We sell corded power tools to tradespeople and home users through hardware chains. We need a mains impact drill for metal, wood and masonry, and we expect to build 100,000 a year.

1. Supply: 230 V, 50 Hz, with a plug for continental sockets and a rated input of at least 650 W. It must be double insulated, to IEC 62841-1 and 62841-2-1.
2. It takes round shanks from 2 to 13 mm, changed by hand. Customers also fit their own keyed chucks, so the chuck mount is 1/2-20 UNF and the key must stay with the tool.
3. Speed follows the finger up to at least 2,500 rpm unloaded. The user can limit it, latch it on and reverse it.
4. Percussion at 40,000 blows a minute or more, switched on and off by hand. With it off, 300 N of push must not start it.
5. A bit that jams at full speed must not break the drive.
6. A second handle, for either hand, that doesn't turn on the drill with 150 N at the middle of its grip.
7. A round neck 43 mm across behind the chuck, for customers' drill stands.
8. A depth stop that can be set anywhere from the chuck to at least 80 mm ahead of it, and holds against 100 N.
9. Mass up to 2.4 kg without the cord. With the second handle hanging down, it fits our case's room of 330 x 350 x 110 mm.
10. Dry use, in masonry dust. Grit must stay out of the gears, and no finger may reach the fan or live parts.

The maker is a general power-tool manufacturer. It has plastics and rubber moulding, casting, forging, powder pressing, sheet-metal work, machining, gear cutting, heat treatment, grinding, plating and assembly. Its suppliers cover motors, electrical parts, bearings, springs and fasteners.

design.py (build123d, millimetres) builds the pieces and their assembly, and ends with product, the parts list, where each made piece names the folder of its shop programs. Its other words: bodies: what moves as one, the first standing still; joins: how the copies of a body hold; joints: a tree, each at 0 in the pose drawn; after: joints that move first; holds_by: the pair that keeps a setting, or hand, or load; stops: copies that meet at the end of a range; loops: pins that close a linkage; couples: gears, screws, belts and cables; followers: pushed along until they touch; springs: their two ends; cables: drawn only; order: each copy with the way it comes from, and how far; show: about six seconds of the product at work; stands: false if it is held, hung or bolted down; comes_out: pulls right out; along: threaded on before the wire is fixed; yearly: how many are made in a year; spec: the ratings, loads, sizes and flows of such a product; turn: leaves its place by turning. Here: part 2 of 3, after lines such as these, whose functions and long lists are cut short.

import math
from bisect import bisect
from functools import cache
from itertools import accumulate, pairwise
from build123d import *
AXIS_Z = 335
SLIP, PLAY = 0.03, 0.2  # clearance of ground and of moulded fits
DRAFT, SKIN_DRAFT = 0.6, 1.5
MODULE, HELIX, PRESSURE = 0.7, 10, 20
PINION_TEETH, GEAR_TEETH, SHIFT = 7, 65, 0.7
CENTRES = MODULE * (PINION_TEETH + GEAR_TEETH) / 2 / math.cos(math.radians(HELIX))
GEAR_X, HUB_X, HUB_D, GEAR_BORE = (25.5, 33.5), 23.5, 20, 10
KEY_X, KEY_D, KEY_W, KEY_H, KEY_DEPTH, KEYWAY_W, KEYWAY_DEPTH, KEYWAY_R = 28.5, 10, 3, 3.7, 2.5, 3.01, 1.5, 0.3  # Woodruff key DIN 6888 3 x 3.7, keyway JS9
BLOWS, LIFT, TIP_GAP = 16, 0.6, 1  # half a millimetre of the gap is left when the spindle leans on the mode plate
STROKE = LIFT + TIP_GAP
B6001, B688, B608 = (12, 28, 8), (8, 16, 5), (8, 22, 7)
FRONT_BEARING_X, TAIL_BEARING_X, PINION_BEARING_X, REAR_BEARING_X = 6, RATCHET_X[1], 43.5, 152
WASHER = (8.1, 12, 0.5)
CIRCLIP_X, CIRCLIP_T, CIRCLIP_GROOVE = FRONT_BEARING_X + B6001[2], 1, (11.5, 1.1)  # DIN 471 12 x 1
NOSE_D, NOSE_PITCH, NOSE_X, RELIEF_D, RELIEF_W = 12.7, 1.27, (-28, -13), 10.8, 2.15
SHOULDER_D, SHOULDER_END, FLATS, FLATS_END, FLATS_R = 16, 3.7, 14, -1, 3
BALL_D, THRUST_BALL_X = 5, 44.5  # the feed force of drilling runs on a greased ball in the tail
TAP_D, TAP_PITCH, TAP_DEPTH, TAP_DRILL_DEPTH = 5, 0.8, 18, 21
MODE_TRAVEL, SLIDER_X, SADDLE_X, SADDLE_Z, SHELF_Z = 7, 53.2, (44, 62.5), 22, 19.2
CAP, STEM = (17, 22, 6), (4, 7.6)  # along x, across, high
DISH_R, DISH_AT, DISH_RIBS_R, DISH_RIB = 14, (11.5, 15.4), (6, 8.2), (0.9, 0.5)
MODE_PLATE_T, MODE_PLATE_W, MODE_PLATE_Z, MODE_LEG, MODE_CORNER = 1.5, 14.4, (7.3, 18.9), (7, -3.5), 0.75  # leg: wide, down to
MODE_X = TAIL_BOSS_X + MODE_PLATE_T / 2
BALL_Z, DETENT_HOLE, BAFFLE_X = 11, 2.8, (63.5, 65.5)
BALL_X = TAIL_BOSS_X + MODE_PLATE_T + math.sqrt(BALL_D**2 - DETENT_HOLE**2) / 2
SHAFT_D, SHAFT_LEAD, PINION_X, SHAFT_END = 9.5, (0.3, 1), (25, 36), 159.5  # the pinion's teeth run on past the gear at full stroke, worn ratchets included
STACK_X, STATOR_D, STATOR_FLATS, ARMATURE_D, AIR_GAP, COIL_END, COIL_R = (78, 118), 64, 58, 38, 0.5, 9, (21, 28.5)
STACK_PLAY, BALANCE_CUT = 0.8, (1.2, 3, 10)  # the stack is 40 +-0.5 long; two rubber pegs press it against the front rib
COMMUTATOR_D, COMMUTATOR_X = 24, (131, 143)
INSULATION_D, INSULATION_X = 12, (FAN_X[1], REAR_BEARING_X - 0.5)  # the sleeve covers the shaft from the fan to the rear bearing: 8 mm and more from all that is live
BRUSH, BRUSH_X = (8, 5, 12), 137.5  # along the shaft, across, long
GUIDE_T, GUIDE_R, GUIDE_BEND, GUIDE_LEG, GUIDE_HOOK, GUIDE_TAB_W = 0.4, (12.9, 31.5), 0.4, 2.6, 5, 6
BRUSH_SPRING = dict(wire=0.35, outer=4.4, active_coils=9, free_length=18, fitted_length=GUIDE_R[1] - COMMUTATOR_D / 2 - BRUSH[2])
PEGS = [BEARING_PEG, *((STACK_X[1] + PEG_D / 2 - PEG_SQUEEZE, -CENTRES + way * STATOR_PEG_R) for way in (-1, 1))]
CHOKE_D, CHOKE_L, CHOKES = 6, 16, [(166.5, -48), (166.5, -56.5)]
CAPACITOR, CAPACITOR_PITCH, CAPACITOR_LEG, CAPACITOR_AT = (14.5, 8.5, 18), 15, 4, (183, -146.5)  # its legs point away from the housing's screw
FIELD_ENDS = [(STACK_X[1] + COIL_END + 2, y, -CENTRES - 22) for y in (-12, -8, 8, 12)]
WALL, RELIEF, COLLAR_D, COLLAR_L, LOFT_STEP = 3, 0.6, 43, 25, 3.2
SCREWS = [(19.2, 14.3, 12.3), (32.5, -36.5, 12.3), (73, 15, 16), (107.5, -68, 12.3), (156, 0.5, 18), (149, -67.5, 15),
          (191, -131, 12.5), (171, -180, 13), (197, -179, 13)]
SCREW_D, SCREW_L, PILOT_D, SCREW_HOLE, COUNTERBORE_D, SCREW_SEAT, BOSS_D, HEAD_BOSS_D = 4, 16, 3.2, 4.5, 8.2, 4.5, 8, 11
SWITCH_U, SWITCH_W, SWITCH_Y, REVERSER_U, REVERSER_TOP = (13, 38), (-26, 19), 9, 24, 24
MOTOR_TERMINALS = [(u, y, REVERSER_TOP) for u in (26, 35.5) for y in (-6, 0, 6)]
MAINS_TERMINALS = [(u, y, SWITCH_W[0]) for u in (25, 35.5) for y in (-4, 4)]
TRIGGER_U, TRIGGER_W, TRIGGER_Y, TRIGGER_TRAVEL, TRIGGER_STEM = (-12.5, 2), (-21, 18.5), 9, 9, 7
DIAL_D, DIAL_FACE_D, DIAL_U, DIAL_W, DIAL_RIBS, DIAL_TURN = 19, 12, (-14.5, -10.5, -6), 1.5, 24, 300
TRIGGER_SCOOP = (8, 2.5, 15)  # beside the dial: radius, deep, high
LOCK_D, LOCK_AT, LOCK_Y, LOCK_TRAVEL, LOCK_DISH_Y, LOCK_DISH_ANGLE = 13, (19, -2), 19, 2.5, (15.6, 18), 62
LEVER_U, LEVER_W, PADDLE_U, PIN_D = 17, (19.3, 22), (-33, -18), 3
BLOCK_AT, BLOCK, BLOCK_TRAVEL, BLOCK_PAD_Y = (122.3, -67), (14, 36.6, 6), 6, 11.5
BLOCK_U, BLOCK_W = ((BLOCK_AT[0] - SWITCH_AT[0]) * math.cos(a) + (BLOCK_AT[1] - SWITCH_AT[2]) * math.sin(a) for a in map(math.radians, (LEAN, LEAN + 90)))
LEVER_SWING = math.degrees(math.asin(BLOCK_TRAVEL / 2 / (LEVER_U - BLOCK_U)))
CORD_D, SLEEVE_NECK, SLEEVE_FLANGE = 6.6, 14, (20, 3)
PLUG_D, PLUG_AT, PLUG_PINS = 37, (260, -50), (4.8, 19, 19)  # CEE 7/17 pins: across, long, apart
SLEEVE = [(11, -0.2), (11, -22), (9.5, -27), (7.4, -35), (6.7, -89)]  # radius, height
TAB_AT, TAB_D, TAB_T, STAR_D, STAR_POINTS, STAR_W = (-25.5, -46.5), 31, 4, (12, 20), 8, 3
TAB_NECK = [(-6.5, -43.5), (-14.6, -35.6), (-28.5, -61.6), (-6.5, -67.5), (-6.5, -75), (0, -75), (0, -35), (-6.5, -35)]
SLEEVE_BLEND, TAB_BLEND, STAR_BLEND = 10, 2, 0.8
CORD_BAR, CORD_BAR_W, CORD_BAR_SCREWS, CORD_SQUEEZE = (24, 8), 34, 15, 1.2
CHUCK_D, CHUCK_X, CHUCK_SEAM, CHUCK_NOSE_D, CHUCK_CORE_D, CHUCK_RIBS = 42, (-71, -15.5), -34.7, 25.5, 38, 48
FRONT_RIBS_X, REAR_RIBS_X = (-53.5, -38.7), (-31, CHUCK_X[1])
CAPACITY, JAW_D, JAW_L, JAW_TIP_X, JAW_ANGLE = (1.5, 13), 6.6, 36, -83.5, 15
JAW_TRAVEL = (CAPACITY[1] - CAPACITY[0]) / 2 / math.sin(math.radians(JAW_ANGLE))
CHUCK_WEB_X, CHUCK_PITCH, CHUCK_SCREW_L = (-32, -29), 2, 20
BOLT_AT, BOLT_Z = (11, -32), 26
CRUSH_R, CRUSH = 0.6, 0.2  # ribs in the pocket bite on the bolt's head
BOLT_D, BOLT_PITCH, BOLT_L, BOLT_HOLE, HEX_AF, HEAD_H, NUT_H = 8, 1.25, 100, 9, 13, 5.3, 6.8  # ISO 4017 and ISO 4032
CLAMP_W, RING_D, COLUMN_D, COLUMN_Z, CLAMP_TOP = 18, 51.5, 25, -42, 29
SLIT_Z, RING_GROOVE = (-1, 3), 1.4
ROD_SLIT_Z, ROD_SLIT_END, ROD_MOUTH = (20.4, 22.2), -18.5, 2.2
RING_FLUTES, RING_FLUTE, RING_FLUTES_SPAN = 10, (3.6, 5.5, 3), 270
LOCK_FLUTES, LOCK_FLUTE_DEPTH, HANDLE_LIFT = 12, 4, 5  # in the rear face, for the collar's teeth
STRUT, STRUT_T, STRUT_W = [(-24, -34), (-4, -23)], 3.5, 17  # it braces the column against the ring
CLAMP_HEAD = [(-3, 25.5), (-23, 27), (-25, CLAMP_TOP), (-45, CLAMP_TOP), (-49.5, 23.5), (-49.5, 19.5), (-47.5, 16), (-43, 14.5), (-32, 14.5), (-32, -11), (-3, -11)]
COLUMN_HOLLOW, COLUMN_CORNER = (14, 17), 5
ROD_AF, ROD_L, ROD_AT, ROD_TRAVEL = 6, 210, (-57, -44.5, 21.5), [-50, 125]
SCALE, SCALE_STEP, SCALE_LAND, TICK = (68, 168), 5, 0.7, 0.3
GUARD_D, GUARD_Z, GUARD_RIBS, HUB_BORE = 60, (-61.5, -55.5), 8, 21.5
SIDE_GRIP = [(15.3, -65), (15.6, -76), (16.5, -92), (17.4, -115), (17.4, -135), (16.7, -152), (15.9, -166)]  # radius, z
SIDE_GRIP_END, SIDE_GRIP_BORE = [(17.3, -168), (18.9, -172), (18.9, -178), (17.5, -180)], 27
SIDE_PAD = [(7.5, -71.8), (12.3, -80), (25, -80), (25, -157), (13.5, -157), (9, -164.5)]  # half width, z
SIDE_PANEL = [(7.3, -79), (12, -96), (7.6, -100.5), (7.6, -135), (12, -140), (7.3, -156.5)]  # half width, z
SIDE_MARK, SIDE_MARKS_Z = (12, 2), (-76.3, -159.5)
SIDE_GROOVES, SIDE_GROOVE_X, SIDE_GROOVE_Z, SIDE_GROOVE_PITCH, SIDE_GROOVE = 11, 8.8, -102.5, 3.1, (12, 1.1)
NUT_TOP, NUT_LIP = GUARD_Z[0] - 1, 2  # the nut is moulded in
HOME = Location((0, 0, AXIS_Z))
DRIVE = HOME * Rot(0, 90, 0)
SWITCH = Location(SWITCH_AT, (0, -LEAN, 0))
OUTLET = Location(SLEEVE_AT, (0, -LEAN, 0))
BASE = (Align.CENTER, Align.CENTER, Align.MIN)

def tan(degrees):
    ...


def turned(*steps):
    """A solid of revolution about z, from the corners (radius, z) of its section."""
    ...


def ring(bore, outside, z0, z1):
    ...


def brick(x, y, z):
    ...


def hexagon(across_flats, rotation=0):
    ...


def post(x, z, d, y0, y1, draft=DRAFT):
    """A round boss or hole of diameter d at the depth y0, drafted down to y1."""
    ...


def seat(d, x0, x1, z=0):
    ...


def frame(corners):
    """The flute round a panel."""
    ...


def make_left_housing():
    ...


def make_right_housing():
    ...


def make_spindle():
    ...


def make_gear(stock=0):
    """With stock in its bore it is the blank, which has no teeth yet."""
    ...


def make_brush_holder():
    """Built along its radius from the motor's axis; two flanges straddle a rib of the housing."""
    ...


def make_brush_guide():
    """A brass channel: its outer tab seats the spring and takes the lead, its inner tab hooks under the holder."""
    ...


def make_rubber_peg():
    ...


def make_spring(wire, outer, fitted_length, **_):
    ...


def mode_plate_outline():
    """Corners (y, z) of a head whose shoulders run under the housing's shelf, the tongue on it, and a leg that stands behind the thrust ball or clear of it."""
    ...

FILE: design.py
def make_mode_plate():
    """Built as the slider is; the detent's ball clicks into one of the two holes."""
    with BuildPart() as plate:
        with BuildSketch(Plane.YZ.shift_origin((0, 0, -SADDLE_Z))) as outline:
            Polygon(*mode_plate_outline(), align=None)
            fillet(outline.vertices(), MODE_CORNER)
            with Locations([(way * MODE_TRAVEL / 2, BALL_Z) for way in (-1, 1)]):
                Circle(DETENT_HOLE / 2, mode=Mode.SUBTRACT)
        extrude(amount=MODE_PLATE_T / 2, both=True)
    return plate.part

def make_mode_slider():
    """A thumb cap on the saddle and a stem in the slot, moulded round the mode plate's tongue; x = 0 is the plate's middle and z = 0 the saddle."""
    middle, half = SLIDER_X - MODE_X, CAP[1] / 2
    with BuildPart() as slider:
        for way in (-1, 1):
            with BuildSketch(Plane.YZ):
                with BuildLine():
                    ThreePointArc((-half, 1.5), (0, CAP[2]), (half, 1.5))
                    Polyline((half, 1.5), (half, 0.1), (-half, 0.1), (-half, 1.5))
                make_face()
            extrude(amount=middle + way * CAP[0] / 2, taper=DRAFT)
        with BuildPart(mode=Mode.SUBTRACT):  # a ribbed dish for the thumb on each flank
            centres = [(middle, way * DISH_AT[0], DISH_AT[1]) for way in (-1, 1)]
            with Locations(centres):
                Sphere(DISH_R, rotation=(0, 90, 0))
            with BuildSketch(Plane((middle, 0, 0))):
                for r in DISH_RIBS_R:
                    for start in (60, 240):
                        SlotArc(CenterArc((0, 0), r, start, 60), DISH_RIB[0])
            extrude(amount=CAP[2], mode=Mode.SUBTRACT)
            with Locations(centres):
                Sphere(DISH_R - DISH_RIB[1], rotation=(0, 90, 0))
        add(brick((-STEM[0] / 2, STEM[0] / 2), (-STEM[1] / 2, STEM[1] / 2), (MODE_PLATE_Z[1] - SADDLE_Z, 0.5)))
        add(make_mode_plate(), mode=Mode.SUBTRACT)
    return slider.part


def make_direction_block():
    """Two wings stop it against the housing; the pin of the switch's lever stands in its slot."""
    with BuildPart() as block:
        with BuildSketch(Plane.XZ):
            SlotOverall(BLOCK[0], BLOCK[2])
        extrude(amount=BLOCK[1] / 2, both=True)
        chamfer(block.edges().group_by(Axis.Y)[0] + block.edges().group_by(Axis.Y)[-1], 0.5)
        Box(BLOCK[0] + 3, 2 * BLOCK_PAD_Y - BLOCK_TRAVEL, 2)
        with BuildSketch(Plane.XY.offset(-BLOCK[2] / 2)):
            Rectangle(BLOCK[0] - 5, PIN_D + 0.3)
            with Locations([(0, way * (BLOCK[1] / 4 + 0.8)) for way in (-1, 1)]):
                Rectangle(BLOCK[0] - 6, BLOCK[1] / 2 - 5.6)
        extrude(amount=BLOCK[2] - 1.5, taper=DRAFT, mode=Mode.SUBTRACT)
    return block.part


def make_cord_sleeve():
    """The square neck and the flange sit in the housing; the tab holds a chuck key."""
    with BuildSketch() as star:
        Circle(STAR_D[0] / 2)
        for k in range(STAR_POINTS // 2):
            SlotOverall(STAR_D[1], STAR_W, rotation=360 * k / STAR_POINTS)
        fillet(star.vertices().sort_by_distance((0, 0))[:2 * STAR_POINTS], STAR_BLEND)
    with BuildPart() as sleeve:
        with BuildSketch(Plane.XZ) as section:
            Polygon((0, SLEEVE[0][1]), *SLEEVE, (0, SLEEVE[-1][1]), align=None)
            fillet(section.vertices().sort_by(Axis.Y)[2:-2], SLEEVE_BLEND)
        revolve(axis=Axis.Z)
        add(brick(*[(-SLEEVE_NECK / 2, SLEEVE_NECK / 2)] * 2, (SLEEVE[0][1], WALL + 0.4)))
        with Locations((0, 0, WALL + 0.4)):
            Cylinder(SLEEVE_FLANGE[0] / 2, SLEEVE_FLANGE[1], align=BASE)
        with BuildSketch(Plane.XZ) as tab:
            Polygon(*TAB_NECK, align=None)
            fillet([tab.vertices().sort_by_distance(TAB_NECK[k])[0] for k in (0, 3)], TAB_BLEND)
            with Locations(TAB_AT):
                Circle(TAB_D / 2)
                add(star.sketch, mode=Mode.SUBTRACT)
        extrude(amount=TAB_T / 2, both=True)
        add(turned((0, 10), (CORD_D / 2 + 1.5, 10), (CORD_D / 2 + 1, SLEEVE[2][1]), (CORD_D / 2, SLEEVE[3][1]), (CORD_D / 2, SLEEVE[-1][1]), (0, SLEEVE[-1][1])), mode=Mode.SUBTRACT)
    return sleeve.part


def make_cord_bar():
    """Screwed down on its two bosses, it squeezes the cord's jacket."""
    with BuildPart() as bar:
        with BuildSketch():
            SlotOverall(*CORD_BAR)
        extrude(amount=SCREW_SEAT, taper=1)
        with Locations([(way * CORD_BAR_SCREWS / 2, 0, 0) for way in (-1, 1)]):
            Cone(SCREW_HOLE / 2, SCREW_HOLE / 2 + 0.1, SCREW_SEAT, align=BASE, mode=Mode.SUBTRACT)
        with Locations((0, 0, -CORD_SQUEEZE)):
            Cylinder(CORD_D / 2, CORD_BAR[1], rotation=(90, 0, 0), mode=Mode.SUBTRACT)
    return bar.part

# ---------------------------------------------------------------- side handle

def make_handle_clamp():
    """Built about the collar's axis, x = 0 in its middle. The bolt shuts the rod's jaw and draws the ring tight on the collar."""
    y, (_, rod_y, rod_z), half = BOLT_AT[1], ROD_AT, CLAMP_W / 2
    with BuildPart() as clamp:
        with Locations((0, y, COLUMN_Z)):
            Cylinder(COLUMN_D / 2, rod_z - COLUMN_Z - 6, align=BASE)
        Box(CLAMP_W, 4 * RING_D, 4 * RING_D, mode=Mode.INTERSECT)
        with Locations((0, y, 0)):
            add(turned((0, COLUMN_Z + 4), (half, COLUMN_Z + 7), (COLUMN_D / 2 + 0.2, COLUMN_Z + 3.5), (COLUMN_D / 2 + 0.2, COLUMN_Z),
                       (HUB_BORE / 2 - PLAY, COLUMN_Z), (HUB_BORE / 2 - PLAY, COLUMN_Z - 4), (0, COLUMN_Z - 4)))
        with BuildSketch(Plane.YZ):
            Circle(RING_D / 2)
        extrude(amount=half, both=True, taper=DRAFT)
        with BuildSketch(Plane.YZ):
            Polygon(*CLAMP_HEAD, align=None)
        extrude(amount=half, both=True, taper=DRAFT)
        with BuildSketch(Plane.YZ):
            SlotArc(Edge.make_line(*STRUT), STRUT_T)
        extrude(amount=STRUT_W / 2, both=True, taper=DRAFT)
        with BuildPart(mode=Mode.SUBTRACT):
            with BuildSketch(Plane((0, y + 10, CLAMP_TOP + 1))):
                Rectangle(half, RING_D, align=(Align.CENTER, Align.MIN))
            extrude(amount=4 - CLAMP_TOP - 1, taper=1)
            Cylinder(RING_D / 2 - RING_GROOVE, CLAMP_W, rotation=(0, 90, 0), mode=Mode.SUBTRACT)
        with BuildSketch(Plane.YZ.offset(-half)):
            with PolarLocations(COLLAR_D / 2, RING_FLUTES, -RING_FLUTES_SPAN / 2, RING_FLUTES_SPAN, endpoint=True):
                Rectangle(*RING_FLUTE[:2])
        extrude(amount=RING_FLUTE[2], mode=Mode.SUBTRACT)
        with BuildSketch(Plane.YZ.offset(half)):
            with PolarLocations(COLLAR_D / 2, LOCK_FLUTES):
                Rectangle(*RING_FLUTE[:2])
        extrude(amount=-LOCK_FLUTE_DEPTH, taper=DRAFT, mode=Mode.SUBTRACT)
        with BuildSketch(Plane.YZ):
            Circle(COLLAR_D / 2)
            with Locations((rod_y, rod_z)):
                hexagon(ROD_AF, 30)
                Rectangle(2 * ROD_AF, ROD_MOUTH, align=(Align.MAX, Align.CENTER))
            with Locations(((rod_y + ROD_SLIT_END) / 2, sum(ROD_SLIT_Z) / 2)):
                SlotOverall(ROD_SLIT_END - rod_y, ROD_SLIT_Z[1] - ROD_SLIT_Z[0])
            with Locations((0, sum(SLIT_Z) / 2)):
                Rectangle(RING_D, SLIT_Z[1] - SLIT_Z[0], align=(Align.MAX, Align.CENTER))
        extrude(amount=half + 1, both=True, taper=-DRAFT, mode=Mode.SUBTRACT)
        add(clamp_cores(), mode=Mode.SUBTRACT)
    return clamp.part


def clamp_cores():
    """The hollow of the column, from below, and the bolt's hole with the pocket for its head, from above."""
    floor = ROD_SLIT_Z[0] - WALL
    with BuildPart() as below:
        for z in (COLUMN_Z - 5, floor):
            with BuildSketch(Plane((0, BOLT_AT[1], z))):
                RectangleRounded(*(side - 2 * (z - COLUMN_Z) * tan(DRAFT) for side in COLUMN_HOLLOW), COLUMN_CORNER)
        loft()
    with BuildPart() as above:
        with BuildSketch(Plane((0, BOLT_AT[1], BOLT_Z))):
            hexagon(HEX_AF + PLAY, 30)
            with PolarLocations(HEX_AF / 2 - CRUSH + CRUSH_R, 6):
                Circle(CRUSH_R, mode=Mode.SUBTRACT)
        extrude(amount=CLAMP_TOP - BOLT_Z + 1)
        with Locations((0, BOLT_AT[1], floor)):
            Cone(BOLT_HOLE / 2, BOLT_HOLE / 2 + 0.1, BOLT_Z - floor, align=BASE)
    return [below.part, above.part]


def side_grip_hollow():
    """The hollow of the grip, open below, with the tube that holds the nut."""
    r, end = SIDE_GRIP_BORE / 2, SIDE_GRIP_END[-1][1]
    mouth, nut, hole = SIDE_GRIP_END[0][1] - 1, NUT_TOP - NUT_H, BOLT_HOLE / 2
    return turned((0, end - 1), (r + 2.2, end - 1), (r + 2, mouth - 3), (r + 0.2, mouth + 3), (r - 0.9, NUT_TOP), (HUB_BORE / 2 - 0.4, NUT_TOP),
                  (HUB_BORE / 2 - 0.6, nut - NUT_LIP), (hole + 0.1, nut - NUT_LIP), (hole, nut), (0, nut))


def make_side_grip():
    guard, (under, rim), floor, end = GUARD_D / 2, GUARD_Z, GUARD_Z[0] + 2.5, SIDE_GRIP_END[-1][1]
    with BuildPart() as sunk:
        with BuildSketch(Plane.XZ):
            add([frame([*[(-x, z) for x, z in side], *side[::-1]]) for side in (SIDE_PAD, SIDE_PANEL)])
            with Locations([(0, z) for z in SIDE_MARKS_Z]):
                RectangleRounded(*SIDE_MARK, 0.5)
            with Locations([(way * (SIDE_GROOVE_X + SIDE_GROOVE[0] / 2), SIDE_GROOVE_Z - k * SIDE_GROOVE_PITCH) for way in (-1, 1) for k in range(SIDE_GROOVES)]):
                Rectangle(*SIDE_GROOVE)
        extrude(amount=guard, both=True)
        with BuildSketch(Plane.XZ):
            with BuildLine():
                under_skin = Spline([(r - RELIEF, z) for r, z in SIDE_GRIP])
                Polyline(under_skin @ 0, (0, SIDE_GRIP[0][1]), (0, SIDE_GRIP[-1][1]), under_skin @ 1)
            make_face()
        revolve(axis=Axis.Z, mode=Mode.SUBTRACT)
    with BuildPart() as grip:
        with BuildSketch(Plane.XZ):
            with BuildLine():
                Spline(SIDE_GRIP)
                Polyline(SIDE_GRIP[-1], *SIDE_GRIP_END, (0, end), (0, floor), (HUB_BORE / 2 - 0.2, floor), (HUB_BORE / 2, COLUMN_Z), (COLUMN_D / 2 + 0.2, COLUMN_Z),
                         (13.8, -49), (14.2, floor), (guard - 2.8, floor), (guard - 2.5, rim), (guard - 1.3, rim), (guard, floor + 1), (guard, under + 1), (guard - 0.7, under + 0.3),
                         (16, under - 0.7), SIDE_GRIP[0])
            make_face()
        revolve(axis=Axis.Z)
        add(sunk.part, mode=Mode.SUBTRACT)
        with BuildPart(mode=Mode.PRIVATE) as rib:
            with BuildSketch(Plane.XY.offset(floor)):
                with Locations((guard - 2, 0)):
                    Rectangle(guard - 14, 2.2, align=(Align.MAX, Align.CENTER))
            extrude(amount=6, taper=1)
            split(bisect_by=Plane((guard - 2.5, 0, rim), z_dir=(0.17, 0, 1)), keep=Keep.BOTTOM)
        with PolarLocations(0, GUARD_RIBS):
            add(rib.part)
        add([side_grip_hollow(), Pos(0, 0, NUT_TOP - NUT_H) * make_hexagon_head(NUT_H)], mode=Mode.SUBTRACT)
        with Locations((0, 0, NUT_TOP)):
            Cone(BOLT_HOLE / 2, BOLT_HOLE / 2 + 0.1, floor - NUT_TOP, align=BASE, mode=Mode.SUBTRACT)
    return grip.part


def make_depth_rod():
    """Built along x; the corner toward y is flattened and carries the scale."""
    land = ROD_AF / math.sqrt(3) - SCALE_LAND
    with BuildPart() as rod:
        with BuildSketch(Plane.YZ):
            hexagon(ROD_AF)
        extrude(amount=ROD_L)
        add(brick(SCALE, (land, ROD_AF), (-ROD_AF, ROD_AF)), mode=Mode.SUBTRACT)
        with BuildSketch():
            with Locations([(x, land - TICK) for x in range(SCALE[0] + SCALE_STEP, SCALE[1], SCALE_STEP)]):
                Polygon((0, 0), (TICK, TICK), (-TICK, TICK), align=None)
        extrude(amount=ROD_AF, both=True, mode=Mode.SUBTRACT)
    return rod.part


# ---------------------------------------------------------------- bought parts

def make_bearing(bore, outside, width):
    """The inner and the outer ring; balls and shields are drawn with the outer one."""
    land, shield = bore / 2 + 0.16 * (outside - bore), outside / 2 - 0.15 * (outside - bore)
    track = [(land, width * 0.3), (land - 0.5, width * 0.3), (land - 0.5, width * 0.7), (land, width * 0.7)]
    inner = turned((bore / 2, 0), (land, 0), *track, (land, width), (bore / 2, width))
    balls = [(r + 0.05, z + (0.05 if z < width / 2 else -0.05)) for r, z in track[::-1]]
    return inner, turned((land + 0.05, 0.3), (shield, 0.3), (shield, 0), (outside / 2, 0), (outside / 2, width), (shield, width), (shield, width - 0.3), (land + 0.05, width - 0.3), *balls)


def make_key():
    with BuildPart() as key:
        with Locations((KEY_D / 2, 0, 0)):
            Cylinder(KEY_D / 2, KEY_W, rotation=(90, 0, 0))
        split(bisect_by=Plane.YZ.offset(KEY_H), keep=Keep.BOTTOM)
    return key.part


def make_circlip():
    r = CIRCLIP_GROOVE[0] / 2
    with BuildPart() as clip:
        with BuildSketch():
            with Locations((-0.4, 0)):
                Circle(r + 1.5)
            with Locations([(r + 1.2, way * 2.2) for way in (-1, 1)]):
                Circle(1.6)
                Circle(0.7, mode=Mode.SUBTRACT)
            Circle(r, mode=Mode.SUBTRACT)
            Rectangle(2 * r, 1.2, align=(Align.MIN, Align.CENTER), mode=Mode.SUBTRACT)
        extrude(amount=CIRCLIP_T)
    return clip.part


def make_pan_screw(d, length, head_d, head_h, tip):
    with BuildPart() as screw:
        add(turned((0, -length), (tip[0] / 2, -length), (d / 2, tip[1] - length), (d / 2, 0), (head_d / 2, 0), (head_d / 2, head_h * 0.55), (head_d / 3, head_h), (0, head_h)))
        with Locations((0, 0, head_h)):
            for angle in (0, 90):
                Box(d, d / 5, head_h, rotation=(0, 0, angle), mode=Mode.SUBTRACT)
    return screw.part


def make_hexagon_head(height, bore=0):
    r = HEX_AF / 2
    with BuildPart() as head:
        with BuildSketch():
            hexagon(HEX_AF)
        extrude(amount=height)
        add(turned((bore / 2, 0), (r, 0), (r + 1.4, 0.8), (r + 1.4, height - 0.8), (r, height), (bore / 2, height)), mode=Mode.INTERSECT)
    return head.part


def make_handle_bolt():
    with BuildPart() as bolt:
        add([make_hexagon_head(HEAD_H), turned((0, 0), (0, -BOLT_L), (BOLT_D / 2 - 0.6, -BOLT_L), (BOLT_D / 2, 0.6 - BOLT_L), (BOLT_D / 2, 0))])
    return bolt.part


def make_armature():
    """Sleeve, stack, winding and commutator, with the cuts that balance the rotor."""
    r, (front, back), comm, sleeve = ARMATURE_D / 2, STACK_X, COMMUTATOR_D / 2, INSULATION_D / 2
    with BuildPart() as armature:
        add(turned((sleeve, front - COIL_END - 1), (r - 7, front - COIL_END - 1), (r - 2, front - 5), (r - 2, front), (r, front), (r, back), (r - 2, back), (r - 2, back + 5),
                   (comm - 1, COMMUTATOR_X[0] - 1), (comm, COMMUTATOR_X[0]), (comm, COMMUTATOR_X[1]), (sleeve, COMMUTATOR_X[1])))
        add(ring(SHAFT_D, INSULATION_D, *INSULATION_X))
        with Locations((r, 0, front + BALANCE_CUT[2]), (-r, 0, back - BALANCE_CUT[2])):
            Box(2 * BALANCE_CUT[0], *BALANCE_CUT[1:], mode=Mode.SUBTRACT)
    return armature.part


def make_stator():
    """Its flats lie on the housing's ribs; the four ends of its two coils stand on the lead side."""
    with BuildPart() as stator:
        with BuildSketch(Plane.XY.offset(STACK_X[0])):
            Circle(STATOR_D / 2)
            Rectangle(STATOR_D + 1, STATOR_FLATS, mode=Mode.INTERSECT)
            Circle(ARMATURE_D / 2 + AIR_GAP, mode=Mode.SUBTRACT)
            with Locations([(0, way * (ARMATURE_D / 2 + 0.5)) for way in (-1, 1)]):
                RectangleRounded(26, 8, 3, mode=Mode.SUBTRACT)
        extrude(amount=STACK_X[1] - STACK_X[0])
        with BuildSketch(Plane.XY.offset(STACK_X[0] - COIL_END)):
            for start in (-45, 135):
                SlotArc(CenterArc((0, 0), sum(COIL_R) / 2, start, 90), COIL_R[1] - COIL_R[0])
        extrude(amount=STACK_X[1] - STACK_X[0] + 2 * COIL_END)
        with Locations([(-z - CENTRES, y, x - 1) for x, y, z in FIELD_ENDS]):
            Cylinder(0.6, 2)
    return stator.part


def make_brush():
    with BuildPart() as brush:
        with Locations((0, -GUIDE_T / 2, COMMUTATOR_D / 2 - 1)):
            Box(*BRUSH[:2], BRUSH[2] + 1, align=BASE)
        chamfer(brush.edges().filter_by(Axis.Z), 0.4)
        Cylinder(COMMUTATOR_D / 2, 2 * BRUSH[0], rotation=(0, 90, 0), mode=Mode.SUBTRACT)
    return brush.part


def make_leaded(d, length, wire, span):
    """A choke or a resistor along z, with a lead at each end."""
    return turned((0, -span / 2), (wire / 2, -span / 2), (wire / 2, -length / 2), (d / 2, -length / 2), (d / 2, length / 2), (wire / 2, length / 2), (wire / 2, span / 2), (0, span / 2))


def make_capacitor():
    with BuildPart() as capacitor:
        Box(*CAPACITOR)
        with Locations([(-(CAPACITOR[0] + CAPACITOR_LEG) / 2, 0, way * CAPACITOR_PITCH / 2) for way in (-1, 1)]):
            Cylinder(0.4, CAPACITOR_LEG, rotation=(0, 90, 0))
    return capacitor.part


def make_switch_body():
    """The contacts, the triac's board, the springs and the reverser's detent are inside."""
    with BuildPart() as body:
        add([brick(SWITCH_U, (-SWITCH_Y, SWITCH_Y), SWITCH_W), brick((REVERSER_U, SWITCH_U[1]), (-SWITCH_Y, SWITCH_Y), (SWITCH_W[1], REVERSER_TOP))])
        with Locations(*MOTOR_TERMINALS, *MAINS_TERMINALS):
            Box(2, 1, 6)
        with Locations((LEVER_U, 0, SWITCH_W[1])):
            Cylinder(PIN_D / 2, LEVER_W[1] - SWITCH_W[1], align=BASE)
        add(seat(TRIGGER_STEM + 0.1, SWITCH_U[0] - 1, SWITCH_U[0] + 4 + TRIGGER_TRAVEL, DIAL_W), mode=Mode.SUBTRACT)
        add(post(*LOCK_AT, PIN_D + 0.1, SWITCH_Y - 1.5 - LOCK_TRAVEL, SWITCH_Y + 1), mode=Mode.SUBTRACT)
    return body.part


def make_trigger():
    with BuildPart() as trigger:
        add(brick(TRIGGER_U, (-TRIGGER_Y, TRIGGER_Y), TRIGGER_W))
        front = trigger.faces().sort_by(Axis.X)[0].edges()
        fillet(front.sort_by(Axis.Z)[:3], 6)
        add(seat(DIAL_D + 1, TRIGGER_U[0] - 1, DIAL_U[2] + 0.1, DIAL_W), mode=Mode.SUBTRACT)
        r, depth, height = TRIGGER_SCOOP
        with Locations([(DIAL_U[2], way * (TRIGGER_Y + r - depth), DIAL_W) for way in (-1, 1)]):
            Cylinder(r, height, mode=Mode.SUBTRACT)
        add(seat(PIN_D + 0.1, DIAL_U[2], 0, DIAL_W), mode=Mode.SUBTRACT)
        add(seat(TRIGGER_STEM, TRIGGER_U[1], SWITCH_U[0] + 4, DIAL_W))
    return trigger.part


def make_speed_dial():
    with BuildPart() as dial:
        add(turned((0, DIAL_U[0]), (DIAL_FACE_D / 2, DIAL_U[0]), (DIAL_D / 2, DIAL_U[1]), (DIAL_D / 2, DIAL_U[2]), (PIN_D / 2, DIAL_U[2]), (PIN_D / 2, -0.1), (0, -0.1)))
        with BuildPart(mode=Mode.PRIVATE) as flute:
            with BuildSketch(Plane.XZ):
                Polygon((DIAL_FACE_D / 2, DIAL_U[0]), (DIAL_D, DIAL_U[0]), (DIAL_D, DIAL_U[2] - 1.5), (DIAL_D / 2 - 0.7, DIAL_U[2] - 1.5),
                        (DIAL_D / 2 - 0.7, DIAL_U[1] + 0.3), (DIAL_FACE_D / 2, DIAL_U[0] + 0.8), align=None)
            extrude(amount=0.4, both=True)
        with PolarLocations(0, DIAL_RIBS):
            add(flute.part, mode=Mode.SUBTRACT)
    return dial.part


def make_lock_button():
    """Built along its axis, z = 0 on the switch's side."""
    top = LOCK_Y - SWITCH_Y
    return turned((0, -1.5), (PIN_D / 2, -1.5), (PIN_D / 2, LOCK_TRAVEL), (LOCK_D / 2, LOCK_TRAVEL), (LOCK_D / 2, top - 1), (LOCK_D / 2 - 0.8, top - 0.2), (0, top))


def make_reversing_lever():
    """Built about its pivot on the switch."""
    with BuildPart() as lever:
        with BuildSketch(Plane.XY.offset(LEVER_W[0])):
            with Locations(((PADDLE_U[1] - 4 - LEVER_U) / 2, 0)):
                SlotCenterToCenter(LEVER_U - PADDLE_U[1] + 4, 6.5)
            Circle(PIN_D / 2 + 0.05, mode=Mode.SUBTRACT)
        extrude(amount=LEVER_W[1] - LEVER_W[0])
        with BuildPart() as paddle:
            add(brick([u - LEVER_U for u in PADDLE_U], (-4, 4), (LEVER_W[1] - 9, LEVER_W[1])))
            fillet(paddle.edges().sort_by(Axis.Z)[:8], 3.8)
        with Locations((BLOCK_U - LEVER_U, 0, LEVER_W[1])):
            Cylinder(PIN_D / 2, BLOCK_W - LEVER_W[1] + 0.5, align=BASE)
    return lever.part


def chuck_core(gap=0):
    """The steel body's outline under the sleeves, from its nose to the rear."""
    nose, core = CHUCK_NOSE_D / 2 - 0.8 + gap, CHUCK_CORE_D / 2 + gap
    return [(nose, CHUCK_X[0]), (nose, CHUCK_X[0] + 5 - gap), (core, CHUCK_X[0] + 15 - gap)]


def jaw_rod(d, length):
    return Solid.make_cylinder(d / 2, length, Plane((0, 0, JAW_TIP_X), z_dir=(tan(JAW_ANGLE), 0, 1)))


def make_chuck_body():
    bore = CAPACITY[1] / 2 + 0.25
    with BuildPart() as body:
        add(turned(*chuck_core(), (CHUCK_CORE_D / 2, CHUCK_X[1]), (SHOULDER_D / 2 + 1, CHUCK_X[1]), (SHOULDER_D / 2 + 1, NOSE_X[1]), (NOSE_D / 2, NOSE_X[1]), (NOSE_D / 2, CHUCK_WEB_X[1]),
                   (TAP_D / 2 + 0.25, CHUCK_WEB_X[1]), (TAP_D / 2 + 0.25, CHUCK_WEB_X[0]), (bore, CHUCK_WEB_X[0]), (bore, CHUCK_X[0])))
        with PolarLocations(0, 3):
            add(jaw_rod(JAW_D + 0.1, JAW_L + JAW_TRAVEL), mode=Mode.SUBTRACT)
    return body.part


def make_chuck_jaw():
    with BuildPart() as jaw:
        with Locations((-2 * tan(JAW_ANGLE), 0, -2)):
            add(jaw_rod(JAW_D, JAW_L + 2 * math.hypot(1, tan(JAW_ANGLE))))
        with BuildSketch(Plane.XY.offset(JAW_TIP_X)):
            edge = CAPACITY[0] / 2
            Polygon((edge, -edge), (edge + 20, -edge - 20 * tan(60)), (edge + 20, edge + 20 * tan(60)), (edge, edge), align=None)
        extrude(amount=2 * JAW_L, mode=Mode.INTERSECT)
    return jaw.part


def fluted(sleeve, x0, x1):
    with BuildPart() as part:
        add(sleeve)
        with BuildSketch(Plane.XY.offset(x0)):
            with PolarLocations(CHUCK_D / 2, CHUCK_RIBS):
                Rectangle(1.8, 1.3)
        extrude(amount=x1 - x0, mode=Mode.SUBTRACT)
    return part.part


def make_chuck_sleeve():
    r, seam = CHUCK_D / 2, CHUCK_SEAM - 0.15
    with BuildPart() as sleeve:
        with BuildSketch(Plane.XZ):
            with BuildLine():
                nose = TangentArc((r, FRONT_RIBS_X[0]), (CHUCK_NOSE_D / 2, CHUCK_X[0]), tangent=(0, -1))
                Polyline(nose @ 1, *chuck_core(0.1), (CHUCK_CORE_D / 2 + 0.1, seam), (r, seam), nose @ 0)
            make_face()
        revolve(axis=Axis.Z)
    return fluted(sleeve.part, *FRONT_RIBS_X)


def make_chuck_grip_ring():
    return fluted(ring(CHUCK_CORE_D, CHUCK_D, CHUCK_SEAM + 0.15, CHUCK_X[1]), *REAR_RIBS_X)


def make_plug():
    """CEE 7/17, along z from the cord's entry."""
    with BuildPart() as plug:
        add(turned((0, 0), (4.5, 0), (6, 14), (10, 20), (13, 38), (PLUG_D / 2, 40), (PLUG_D / 2, 44), (0, 44)))
        with Locations([(0, way * PLUG_PINS[2] / 2, 44) for way in (-1, 1)]):
            Cylinder(PLUG_PINS[0] / 2, PLUG_PINS[1], align=BASE)
    return plug.part


# ---------------------------------------------------------------- the product

def at(x, y=0, z=0):
    return [x, y, z + AXIS_Z]

def spot(frame, *point):
    return list((HOME * frame * Pos(*point)).position)


def copies(name, count):
    return [f"{name}-{k + 1}" for k in range(count)]


def made(folder, material, finish, **more):
    return {"folder": folder, "material": material, "finish": finish, **more}


def unit(name, finish, material, grams, **more):
    return {"bought": name, "finish": finish, "material": material, "grams": grams, **more}


def thread(male, d, pitch, z0, z1):
    return {"male": male, "d": d, "pitch": pitch, "from": [0, 0, z0], "to": [0, 0, z1]}


def put(way, travel, *names, **more):
    return {"put": list(names), "from": way, "travel": travel, **more}


def lead(finish, *points, d=1.8):
    """A wire through the points, smooth from each to the next."""
    near = zip([points[0], *points], points, [*points[1:], points[-1]])
    return {"d": d, "finish": finish, "through": [["frame", p, list((Vector(b) - Vector(a)).normalized())] for a, p, b in near]}


CHUCK, TRIGGER_SWITCH = "keyless chuck 1.5-13 mm, 1/2-20 UNF", "trigger switch 250 V 6 A with speed dial, lock-on and reverser"
REAR, FRONT, RIGHT, UP, DOWN = [1, 0, 0], [-1, 0, 0], [0, 1, 0], [0, 0, 1], [0, 0, -1]
PULL, SWITCH_UP = list(SWITCH.x_axis.direction), list(SWITCH.z_axis.direction)
JAW_WAYS = [list((DRIVE * Rot(0, 0, 120 * k) * Rot(0, JAW_ANGLE, 0)).z_axis.direction) for k in range(3)]
JAWS, HOUSING_SCREWS = copies("Chuck jaw", 3), copies("Screw", len(SCREWS))
BAR_SCREWS = copies("Screw", len(SCREWS) + 2)[-2:]
SWITCH_PARTS = ["Switch body-1", "Trigger-1", "Speed dial-1", "Lock button-1", "Reversing lever-1"]
GEAR_LEAD = math.pi * MODULE * GEAR_TEETH / math.sin(math.radians(HELIX))
PINION_PHASE = 180 + 180 / PINION_TEETH - 360 * (GEAR_X[0] + 0.4 * STROKE - PINION_X[0]) / (GEAR_LEAD * PINION_TEETH / GEAR_TEETH)  # both flanks stand free with the spindle at rest
BLOW = 360 / BLOWS * GEAR_TEETH / PINION_TEETH  # turn of the motor from blow to blow
TO_MOTOR = [spot(SWITCH, u, y, w + 3) for u, y, w in MOTOR_TERMINALS]
TO_MAINS = [spot(SWITCH, u, y, w - 3) for u, y, w in MAINS_TERMINALS]
BRUSH_TABS = [at(BRUSH_X, 0, -CENTRES + way * (GUIDE_R[1] + GUIDE_T)) for way in (1, -1)]
CHOKE_ENDS = [[at(x + way * CHOKE_L / 2, 0, z) for way in (-1, 1)] for x, z in CHOKES]
CAPACITOR_ENDS = [at(CAPACITOR_AT[0] - CAPACITOR[0] / 2 - CAPACITOR_LEG, 0, CAPACITOR_AT[1] + way * CAPACITOR_PITCH / 2) for way in (1, -1)]
CORD_END = spot(OUTLET, 0, 0, CORD_BAR_W + 6)

product = {
    "name": "Corded impact drill",
    "yearly": 100000,
    "stands": False,
    "pieces": {
        "Left housing": made("left_housing", "PA6-GF30", "#c9ccce plastic"),
        "Right housing": made("right_housing", "PA6-GF30", "#c9ccce plastic"),
        "Spindle": made("spindle", "case-hardening steel 16MnCr5", "steel", threads=[
            thread(True, NOSE_D, NOSE_PITCH, NOSE_X[0], NOSE_X[1] - RELIEF_W), thread(False, TAP_D, TAP_PITCH, NOSE_X[0], NOSE_X[0] + TAP_DEPTH)]),
        "Gear": made("gear", "sintered steel", "steel"),
        "Ratchet": made("ratchet", "sintered steel", "steel"),
        "Bearing plate": made("bearing_plate", "aluminium A380", "aluminium"),
        "Grease shield": made("grease_shield", "PA6-GF30", "black plastic"),
        "Dust ring": made("dust_ring", "felt", "grey felt"),
        "Spindle spring": made("spindle_spring", "spring steel", "steel"),
        "Rotor shaft": made("rotor_shaft", "alloy steel 42CrMo4", "steel"),
        "Fan": made("fan", "PA6-GF30", "black plastic"),
        "Brush holder": made("brush_holder", "PBT-GF30 V0", "black plastic"),
        "Brush guide": made("brush_guide", "brass C260", "brass"),
        "Brush spring": made("brush_spring", "stainless steel 304", "steel"),
        "Rubber peg": made("rubber_peg", "rubber NBR", "black rubber"),
        "Mode plate": made("mode_plate", "case-hardening steel 16MnCr5", "steel"),
        "Mode slider": made("mode_slider", "PA6-GF30", "#55585c plastic"),
        "Detent spring": made("detent_spring", "spring steel", "steel"),
        "Direction block": made("direction_block", "PA6-GF30", "#55585c plastic"),
        "Cord sleeve": made("cord_sleeve", "rubber EPDM", "#55585c rubber"),
        "Cord bar": made("cord_bar", "PA6-GF30", "black plastic"),
        "Handle clamp": made("handle_clamp", "PA6-GF30", "#6a6d71 plastic"),
        "Side grip": made("side_grip", "PA6-GF30", "#6a6d71 plastic"),
        "Depth rod": made("depth_rod", "steel C45", "zinc steel"),
        "Chuck body": unit(CHUCK, "steel", "steel", 170, threads=[thread(False, NOSE_D, NOSE_PITCH, NOSE_X[1], CHUCK_WEB_X[1])]),
        "Chuck jaw": unit(CHUCK, "steel", "steel", 8),
        "Chuck sleeve": unit(CHUCK, "#6a6d71 plastic", "PA6-GF30", 45),
        "Chuck grip ring": unit(CHUCK, "#6a6d71 plastic", "PA6-GF30", 10),
        "Chuck screw": unit("pan head screw M5x20, left-hand", "blackened steel", "steel", 4, threads=[thread(True, TAP_D, TAP_PITCH, 0, -CHUCK_SCREW_L)]),
        "Switch body": unit(TRIGGER_SWITCH, "black plastic", "PA6-GF30", 28),
        "Trigger": unit(TRIGGER_SWITCH, "#55585c plastic", "PA6", 5),
        "Speed dial": unit(TRIGGER_SWITCH, "#9a9da0 plastic", "PA6", 2),
        "Lock button": unit(TRIGGER_SWITCH, "#55585c plastic", "PA6", 1),
        "Reversing lever": unit(TRIGGER_SWITCH, "#55585c plastic", "PA6", 2),
        "Armature": unit("armature of a universal motor 230 V 750 W, wound on the shaft over an insulating sleeve, commutator skimmed, balanced to G6.3", "copper", "steel", 355),
        "Stator": unit("wound stator of a universal motor 230 V 750 W", "dark grey paint", "steel", 510),
        "Carbon brush": unit("carbon brush 5 x 8 x 12 with copper braid", "black plastic", "carbon", 1),
        "Choke": unit("suppression choke 6 uH 4 A", "copper", "copper", 2),
        "Capacitor": unit("X2 capacitor 0.33 uF 275 V", "yellow plastic", "PP", 3),
        "Resistor": unit("discharge resistor 1 Mohm 0.25 W 1600 V", "blue plastic", "ceramic", 0.2),
        "Plug": unit("mains plug CEE 7/17 on a cord of 2 x 0.75", "#55585c plastic", "PVC", 35),
        # all are shielded; the rotor's and the tail bearing have the clearance C3, of which their fits leave about 0.005
        **{f"{place} bearing {part}": {"bought": f"BEARING {size}"} for place, size in (("Front", 6001), ("Tail", 688), ("Rotor", 608)) for part in ("inner", "outer")},
        "Key": unit("Woodruff key DIN 6888 3 x 3.7", "steel", "steel", 0.6),
        "Circlip": unit("circlip DIN 471 12 x 1", "blackened steel", "spring steel", 0.5, flexible=True),
        "Washer": unit("shim washer 8 x 12 x 0.5", "steel", "steel", 0.3),
        "Detent ball": {"bought": f"BALL {BALL_D}"},
        "Thrust ball": {"bought": f"BALL {BALL_D}"},
        "Screw": {"bought": f"TAPPING {SCREW_D}x{SCREW_L}"},
        "Handle bolt": {"bought": f"ISO4017 M8x{BOLT_L}"},
        "Packing washer": unit("shim washer DIN 988 9 x 15 x 1.5, zinc plated", "zinc steel", "steel", 1.3),
        "Handle nut": {"bought": "ISO4032 M8"},
    },
    "bodies": {
        "frame": ["Left housing-1"],
        "rotor": ["Rotor shaft-1", "Armature-1", "Fan-1", *copies("Rotor bearing inner", 2)],
        # the spindle slides in these rings and takes them round by friction alone
        "races": ["Front bearing inner-1", "Tail bearing inner-1", "Washer-1"],
        "spindle": ["Spindle-1", "Thrust ball-1", "Key-1", "Gear-1", "Circlip-1", "Spindle spring-1", "Chuck body-1", "Chuck grip ring-1", "Chuck screw-1"],
        "sleeve": ["Chuck sleeve-1"],
        **{f"jaw {k + 1}": [jaw] for k, jaw in enumerate(JAWS)},
        "slider": ["Mode slider-1", "Mode plate-1"],
        "ball": ["Detent ball-1"],
        "trigger": ["Trigger-1"], "dial": ["Speed dial-1"], "button": ["Lock button-1"], "lever": ["Reversing lever-1"], "block": ["Direction block-1"],
        "handle": ["Handle clamp-1", "Handle bolt-1", "Packing washer-1"], "grip": ["Side grip-1", "Handle nut-1"], "rod": ["Depth rod-1"],
    },
    "joins": [
        ["Gear-1", "Spindle-1", "press"], ["Circlip-1", "Spindle-1", "snap"], ["Ratchet-1", "Bearing plate-1", "press"],
        *[[name, "Bearing plate-1", "press"] for name in ("Tail bearing outer-1", "Rotor bearing outer-1", "Grease shield-1")],
        ["Thrust ball-1", "Spindle-1", "press"], ["Mode slider-1", "Mode plate-1", "overmould"], ["Resistor-1", "Capacitor-1", "solder"],
        *[[name, "Rotor shaft-1", "press"] for name in ("Armature-1", "Fan-1", *copies("Rotor bearing inner", 2))],
        ["Handle bolt-1", "Handle clamp-1", "press"],  # the ribs only keep it from falling out; its hexagon takes the torque and the nut draws it home
        ["Side grip-1", "Handle nut-1", "overmould"],
    ],
    "joints": [
        {"name": "motor", "type": "hinge", "on": "frame", "moves": "rotor", "at": at(STACK_X[0], 0, -CENTRES), "axis": REAR},
        {"name": "spindle", "type": "hinge", "on": "frame", "moves": "races", "at": at(FRONT_BEARING_X), "axis": REAR},
        {"name": "hammer", "type": "slide", "on": "races", "moves": "spindle", "at": at(FRONT_BEARING_X), "axis": REAR, "range": [0, STROKE],
         "after": {"mode": MODE_TRAVEL}},
        {"name": "chuck", "type": "hinge", "on": "spindle", "moves": "sleeve", "at": at(CHUCK_SEAM), "axis": REAR, "range": [0, 360 * JAW_TRAVEL / CHUCK_PITCH]},
        *[{"name": f"jaw {k + 1}", "type": "slide", "on": "spindle", "moves": f"jaw {k + 1}", "at": at(JAW_TIP_X), "axis": way, "range": [0, JAW_TRAVEL]}
          for k, way in enumerate(JAW_WAYS)],
        {"name": "mode", "type": "slide", "on": "frame", "moves": "slider", "at": at(SLIDER_X, 0, SADDLE_Z), "axis": RIGHT, "range": [0, MODE_TRAVEL],
         "holds_by": ["Detent ball-1", "Mode plate-1"]},
        {"name": "detent", "type": "slide", "on": "frame", "moves": "ball", "at": at(BALL_X, 0, BALL_Z), "axis": REAR, "range": [0, 0.5]},
        # a spring in the switch returns the trigger; the lock button latches it until it is pulled again
        {"name": "trigger", "type": "slide", "on": "frame", "moves": "trigger", "at": spot(SWITCH, 0, 0, DIAL_W), "axis": PULL, "range": [0, TRIGGER_TRAVEL], "holds_by": "hand"},
        {"name": "dial", "type": "hinge", "on": "trigger", "moves": "dial", "at": spot(SWITCH, 0, 0, DIAL_W), "axis": PULL, "range": [0, DIAL_TURN],
         "holds_by": ["Speed dial-1", "Trigger-1"]},
        {"name": "lock", "type": "slide", "on": "frame", "moves": "button", "at": spot(SWITCH, LOCK_AT[0], -LOCK_Y, LOCK_AT[1]), "axis": RIGHT,
         "range": [0, LOCK_TRAVEL], "after": {"trigger": TRIGGER_TRAVEL}, "holds_by": ["Lock button-1", "Switch body-1"]},
        {"name": "direction", "type": "slide", "on": "frame", "moves": "block", "at": at(BLOCK_AT[0], 0, BLOCK_AT[1]), "axis": RIGHT, "range": [-BLOCK_TRAVEL, 0]},
        # the lever's swing is that of the block which drives it, and its detent in the switch holds both
        {"name": "reverser", "type": "hinge", "on": "frame", "moves": "lever", "at": spot(SWITCH, LEVER_U, 0, LEVER_W[0]), "axis": SWITCH_UP,
         "holds_by": ["Reversing lever-1", "Switch body-1"]},
        # slackened and drawn off the collar's teeth, the handle turns in steps of 30 degrees: all round with the rod forward, from -60 to 180 with it back
        {"name": "handle", "type": "turn-slide", "on": "frame", "moves": "handle", "at": at(BOLT_AT[0]), "axis": FRONT, "range": {"slide": [0, BOLT_AT[0] + CLAMP_W / 2], "turn": [-180, 180]},
         "after": {"grip": -360, "depth": ROD_TRAVEL[1], "handle.slide": HANDLE_LIFT}, "comes_out": True, "holds_by": ["Handle clamp-1", "Left housing-1"]},
        {"name": "grip", "type": "screw", "on": "handle", "moves": "grip", "at": at(*BOLT_AT, NUT_TOP), "axis": UP, "pitch": BOLT_PITCH, "range": [-3400, 0], "comes_out": True},
        {"name": "depth", "type": "slide", "on": "handle", "moves": "rod", "at": at(*ROD_AT), "axis": FRONT, "range": ROD_TRAVEL,
         "after": {"grip": -360}, "comes_out": True, "holds_by": ["Depth rod-1", "Handle clamp-1"]},
    ],
    "stops": [
        {"joint": "hammer", "at": 0, "between": ["Circlip-1", "Front bearing inner-1"]},
        {"joint": "hammer", "at": STROKE, "between": ["Gear-1", "Ratchet-1"]},
        {"joint": "mode", "at": 0, "between": ["Mode slider-1", "Left housing-1"]},
        {"joint": "mode", "at": MODE_TRAVEL, "between": ["Mode slider-1", "Right housing-1"]},
        {"joint": "direction", "at": 0, "between": ["Direction block-1", "Right housing-1"]},
        {"joint": "direction", "at": -BLOCK_TRAVEL, "between": ["Direction block-1", "Left housing-1"]},
    ],
    "loops": [{"between": ["block", "lever"], "type": "slot", "axis": SWITCH_UP, "along": PULL,
               "at": spot(SWITCH * Pos(LEVER_U, 0, 0) * Rot(0, 0, -LEVER_SWING), BLOCK_U - LEVER_U, 0, BLOCK_W)}],
    "couples": [
        {"follows": "spindle", "drive": "motor", "ratio": -PINION_TEETH / GEAR_TEETH, "between": ["Gear-1", "Rotor shaft-1"]},
    ],
    "followers": [{"joint": "detent", "between": ["Detent ball-1", "Mode plate-1"], "toward": -1}],
    "springs": [
        {"copy": "Spindle spring-1", "from": ["spindle", at(GEAR_X[1])], "to": ["races", at(TAIL_BEARING_X - WASHER[2])]},
        {"copy": "Detent spring-1", "from": ["frame", at(BAFFLE_X[0], 0, BALL_Z)], "to": ["ball", at(BALL_X + BALL_D / 2, 0, BALL_Z)]},
    ],
    "cables": [
        # class II: no earth, as the armature's sleeve insulates the shaft, gear and chuck; the socket's breaker is the fuse
        lead("#55585c plastic", [*PLUG_AT, PLUG_D / 2], [PLUG_AT[0] - 20, PLUG_AT[1], PLUG_D / 2], [215, -22, 14],
             *(spot(OUTLET, 0, 0, w) for w in (SLEEVE[-1][1] - 8, SLEEVE[-1][1], 0)), CORD_END, d=CORD_D),
        # live and neutral to the switch, with the capacitor and its discharge resistor across them
        *[lead(colour, CORD_END, at(193, y, -158), at(199.3, y, -144), at(198.3, y, -127), end)
          for colour, y, end in (("brown plastic", -2, TO_MAINS[2]), ("blue plastic", 2, TO_MAINS[3]))],
        lead("black plastic", CAPACITOR_ENDS[0], at(173, -2, -132), TO_MAINS[0], d=1.2),
        lead("black plastic", CAPACITOR_ENDS[1], at(169, 2, -147), at(169.5, 3, -134), TO_MAINS[1], d=1.2),
        # both field coils, and through a choke each brush, to the reverser, which puts them in series
        *[lead("red plastic", at(x, y, z), at(138, y * 0.9, -55), at(150, y * 0.8, -60), at(158, y * 0.7, -63.5), at(166, y * 0.6, -63), TO_MOTOR[k])
          for (x, y, z), k in zip(FIELD_ENDS, (3, 0, 2, 5))],
        lead("black plastic", TO_MOTOR[1], at(157, 0, -64), at(153, 3, -57), at(154, 0, -49), CHOKE_ENDS[0][0]),
        lead("black plastic", CHOKE_ENDS[0][1], at(177, 0, -44.5), at(171, 0, -32), at(164.8, 0, -16), at(163, 0, -9), at(163.5, 0, 5), at(152, 0, 11), BRUSH_TABS[0]),
        lead("black plastic", TO_MOTOR[4], at(178, 0, -59.5), CHOKE_ENDS[1][1]),
        lead("black plastic", CHOKE_ENDS[1][0], at(147, 0, -59), BRUSH_TABS[1]),
        *[lead("copper", *(at(BRUSH_X, -GUIDE_T / 2, -CENTRES + way * r) for r in (COMMUTATOR_D / 2 + BRUSH[2], GUIDE_R[1])), d=0.9) for way in (1, -1)],
    ],
    "order": [
        {"put": ["Left housing-1"]},
        {"group": "spindle", "steps": [
            {"put": ["Spindle-1"]}, put(REAR, 10, "Thrust ball-1"), put(REAR, 50, "Dust ring-1"), put(REAR, 50, "Front bearing inner-1", "Front bearing outer-1"),
            put(REAR, 40, "Circlip-1"), put(DOWN, 10, "Key-1"), put(REAR, 30, "Gear-1"), put(REAR, 20, "Spindle spring-1"), put(REAR, 10, "Washer-1")]},
        # sleeve, stack and commutator go on bare and are wound there, and the fan stops against the sleeve; then the commutator is skimmed
        {"group": "rotor", "steps": [
            {"put": ["Rotor shaft-1"]}, put(REAR, 105, "Armature-1"), put(FRONT, 45, "Fan-1"), put(REAR, 15, "Rotor bearing inner-2", "Rotor bearing outer-2"), put(REAR, 100, "Stator-1")]},
        {"group": "drive", "steps": [
            {"put": ["Bearing plate-1"]}, put(FRONT, 15, "Tail bearing inner-1", "Tail bearing outer-1"), put(FRONT, 10, "Ratchet-1"),
            put(FRONT, 20, "Rotor bearing inner-1", "Rotor bearing outer-1"),
            put(REAR, 35, "@rotor"), put(FRONT, 25, "Grease shield-1"), put(FRONT, 25, "@spindle", lead=-GEAR_LEAD, at=at(0))]},
        *[step for k, way in ((1, DOWN), (2, UP)) for step in (
            {"group": f"brush {k}", "steps": [{"put": [f"Brush holder-{k}"]}, *(put(way, 25, f"{name}-{k}") for name in ("Brush guide", "Brush spring", "Carbon brush"))]},
            put(RIGHT, 30, f"@brush {k}"))],
        # the holders stand on their ribs, and a fork of the fixture holds both brushes back; a hand holds the spindle in against its spring
        put(RIGHT, 50, "@drive", aside={"Carbon brush-1": UP, "Carbon brush-2": DOWN}),
        put(RIGHT, 20, *copies("Rubber peg", len(PEGS))),
        {"group": "selector", "steps": [{"put": ["Mode plate-1"]}, put(UP, 15, "Mode slider-1")]},  # the slider is moulded round the plate, not put on it
        put(RIGHT, 40, "@selector"), {"put": ["Detent ball-1"], "path": [[0.6, 0, 0], [0, 20, 0]]}, put(RIGHT, 20, "Detent spring-1"),
        {"group": "switch", "steps": [{"put": SWITCH_PARTS}, put(UP, 10, "Direction block-1")]},
        put(RIGHT, 40, "@switch"),
        {"group": "filter", "steps": [{"put": ["Capacitor-1"]}, put(FRONT, 10, "Resistor-1")]},
        put(RIGHT, 20, "@filter"), put(RIGHT, 20, *copies("Choke", 2), "Cord sleeve-1"),
        put(UP, 40, "Plug-1"),  # its cord is threaded through the sleeve and all leads are connected here
        put(RIGHT, 10, "Cord bar-1"), put(RIGHT, 20, *BAR_SCREWS),
        put(RIGHT, 50, "Right housing-1"), put(RIGHT, 45, *HOUSING_SCREWS),
        put(FRONT, 55, "Handle clamp-1"), put(FRONT, 20, "Packing washer-1"), put(UP, 110, "Handle bolt-1"),
        {"group": "grip", "steps": [{"put": ["Handle nut-1"]}, put(UP, 20, "Side grip-1")]},  # the grip is moulded round the nut, not put on it
        put(DOWN, 40, "@grip"), put(FRONT, 160, "Depth rod-1"),
        put(FRONT, 20, "Chuck body-1", "Chuck grip ring-1", "Chuck sleeve-1", *JAWS),
        put(FRONT, 75, "Chuck screw-1", aside={jaw: [JAW_TRAVEL * k for k in way] for jaw, way in zip(JAWS, JAW_WAYS)}),
    ],
    "show": [
        {"move": {"chuck": 1440, **{f"jaw {k}": 4 * CHUCK_PITCH for k in (1, 2, 3)}}, "seconds": 0.8},
        {"move": {"grip": -360}, "seconds": 0.3}, {"move": {"depth": 35}, "seconds": 0.4}, {"move": {"grip": 0}, "seconds": 0.3},
        {"move": {"mode": MODE_TRAVEL, "dial": 120}, "seconds": 0.4}, {"move": {"trigger": TRIGGER_TRAVEL}, "seconds": 0.3}, {"move": {"lock": LOCK_TRAVEL}, "seconds": 0.2},
        {"move": {"motor": 2 * BLOWS * BLOW}, "seconds": 1.5, "steady": True},
        {"move": {"hammer": STROKE}, "seconds": 0.1},
        *[{"move": {"motor": (2 * BLOWS + k + share) * BLOW, "hammer": depth}, "seconds": 0.08, "steady": True}
          for k in range(6) for share, depth in ((0.6, TIP_GAP), (0.8, TIP_GAP), (1, STROKE))],
        {"move": {"lock": 0, "hammer": 0}, "seconds": 0.2}, {"move": {"trigger": 0}, "seconds": 0.2}, {"move": {"direction": -BLOCK_TRAVEL}, "seconds": 0.3},
    ],
    "spec": {"volts": 230, "watts": 750, "grams": 2150, "loads": [
        {"on": "Chuck body-1", "newtons": 300, "way": REAR}, {"joint": "spindle", "newton_metres": 12}, {"on": "Depth rod-1", "newtons": 100, "way": REAR},
        *[{"on": "Side grip-1", "newtons": 150, "way": way} for way in (FRONT, RIGHT)]]},
}

if __name__ == "__main__":
    front_bearing, tail_bearing, rotor_bearing = (make_bearing(*size) for size in (B6001, B688, B608))
    screw, jaw, choke = make_pan_screw(SCREW_D, SCREW_L, 7.6, 3.3, (0.8, 3.2)), make_chuck_jaw(), make_leaded(CHOKE_D, CHOKE_L - 3, 0.8, CHOKE_L)
    holder, guide, brush, brush_spring = make_brush_holder(), make_brush_guide(), make_brush(), make_spring(**BRUSH_SPRING)
    brush_places = [HOME * Location((BRUSH_X, 0, -CENTRES), (angle, 0, 0)) for angle in (0, 180)]
    peg, selector = make_rubber_peg(), HOME * Pos(MODE_X, -MODE_TRAVEL / 2, SADDLE_Z)

    from_right, handle, switch = Rot(-90, 0, 0), HOME * Pos(*BOLT_AT, 0), HOME * SWITCH
    assembly = Compound(children=[
        HOME * make_left_housing(),  # Left housing-1
        HOME * make_right_housing(),  # Right housing-1
        *[HOME * Pos(x, SCREW_SEAT, z) * from_right * screw for x, z, _ in SCREWS],  # Screw
        DRIVE * make_spindle(),  # Spindle-1
        DRIVE * Pos(0, 0, THRUST_BALL_X) * Sphere(BALL_D / 2),  # Thrust ball-1
        DRIVE * make_gear(),  # Gear-1
        DRIVE * Pos(GEAR_BORE / 2 - KEY_DEPTH, 0, KEY_X) * make_key(),  # Key-1
        DRIVE * Pos(0, 0, CIRCLIP_X) * make_circlip(),  # Circlip-1
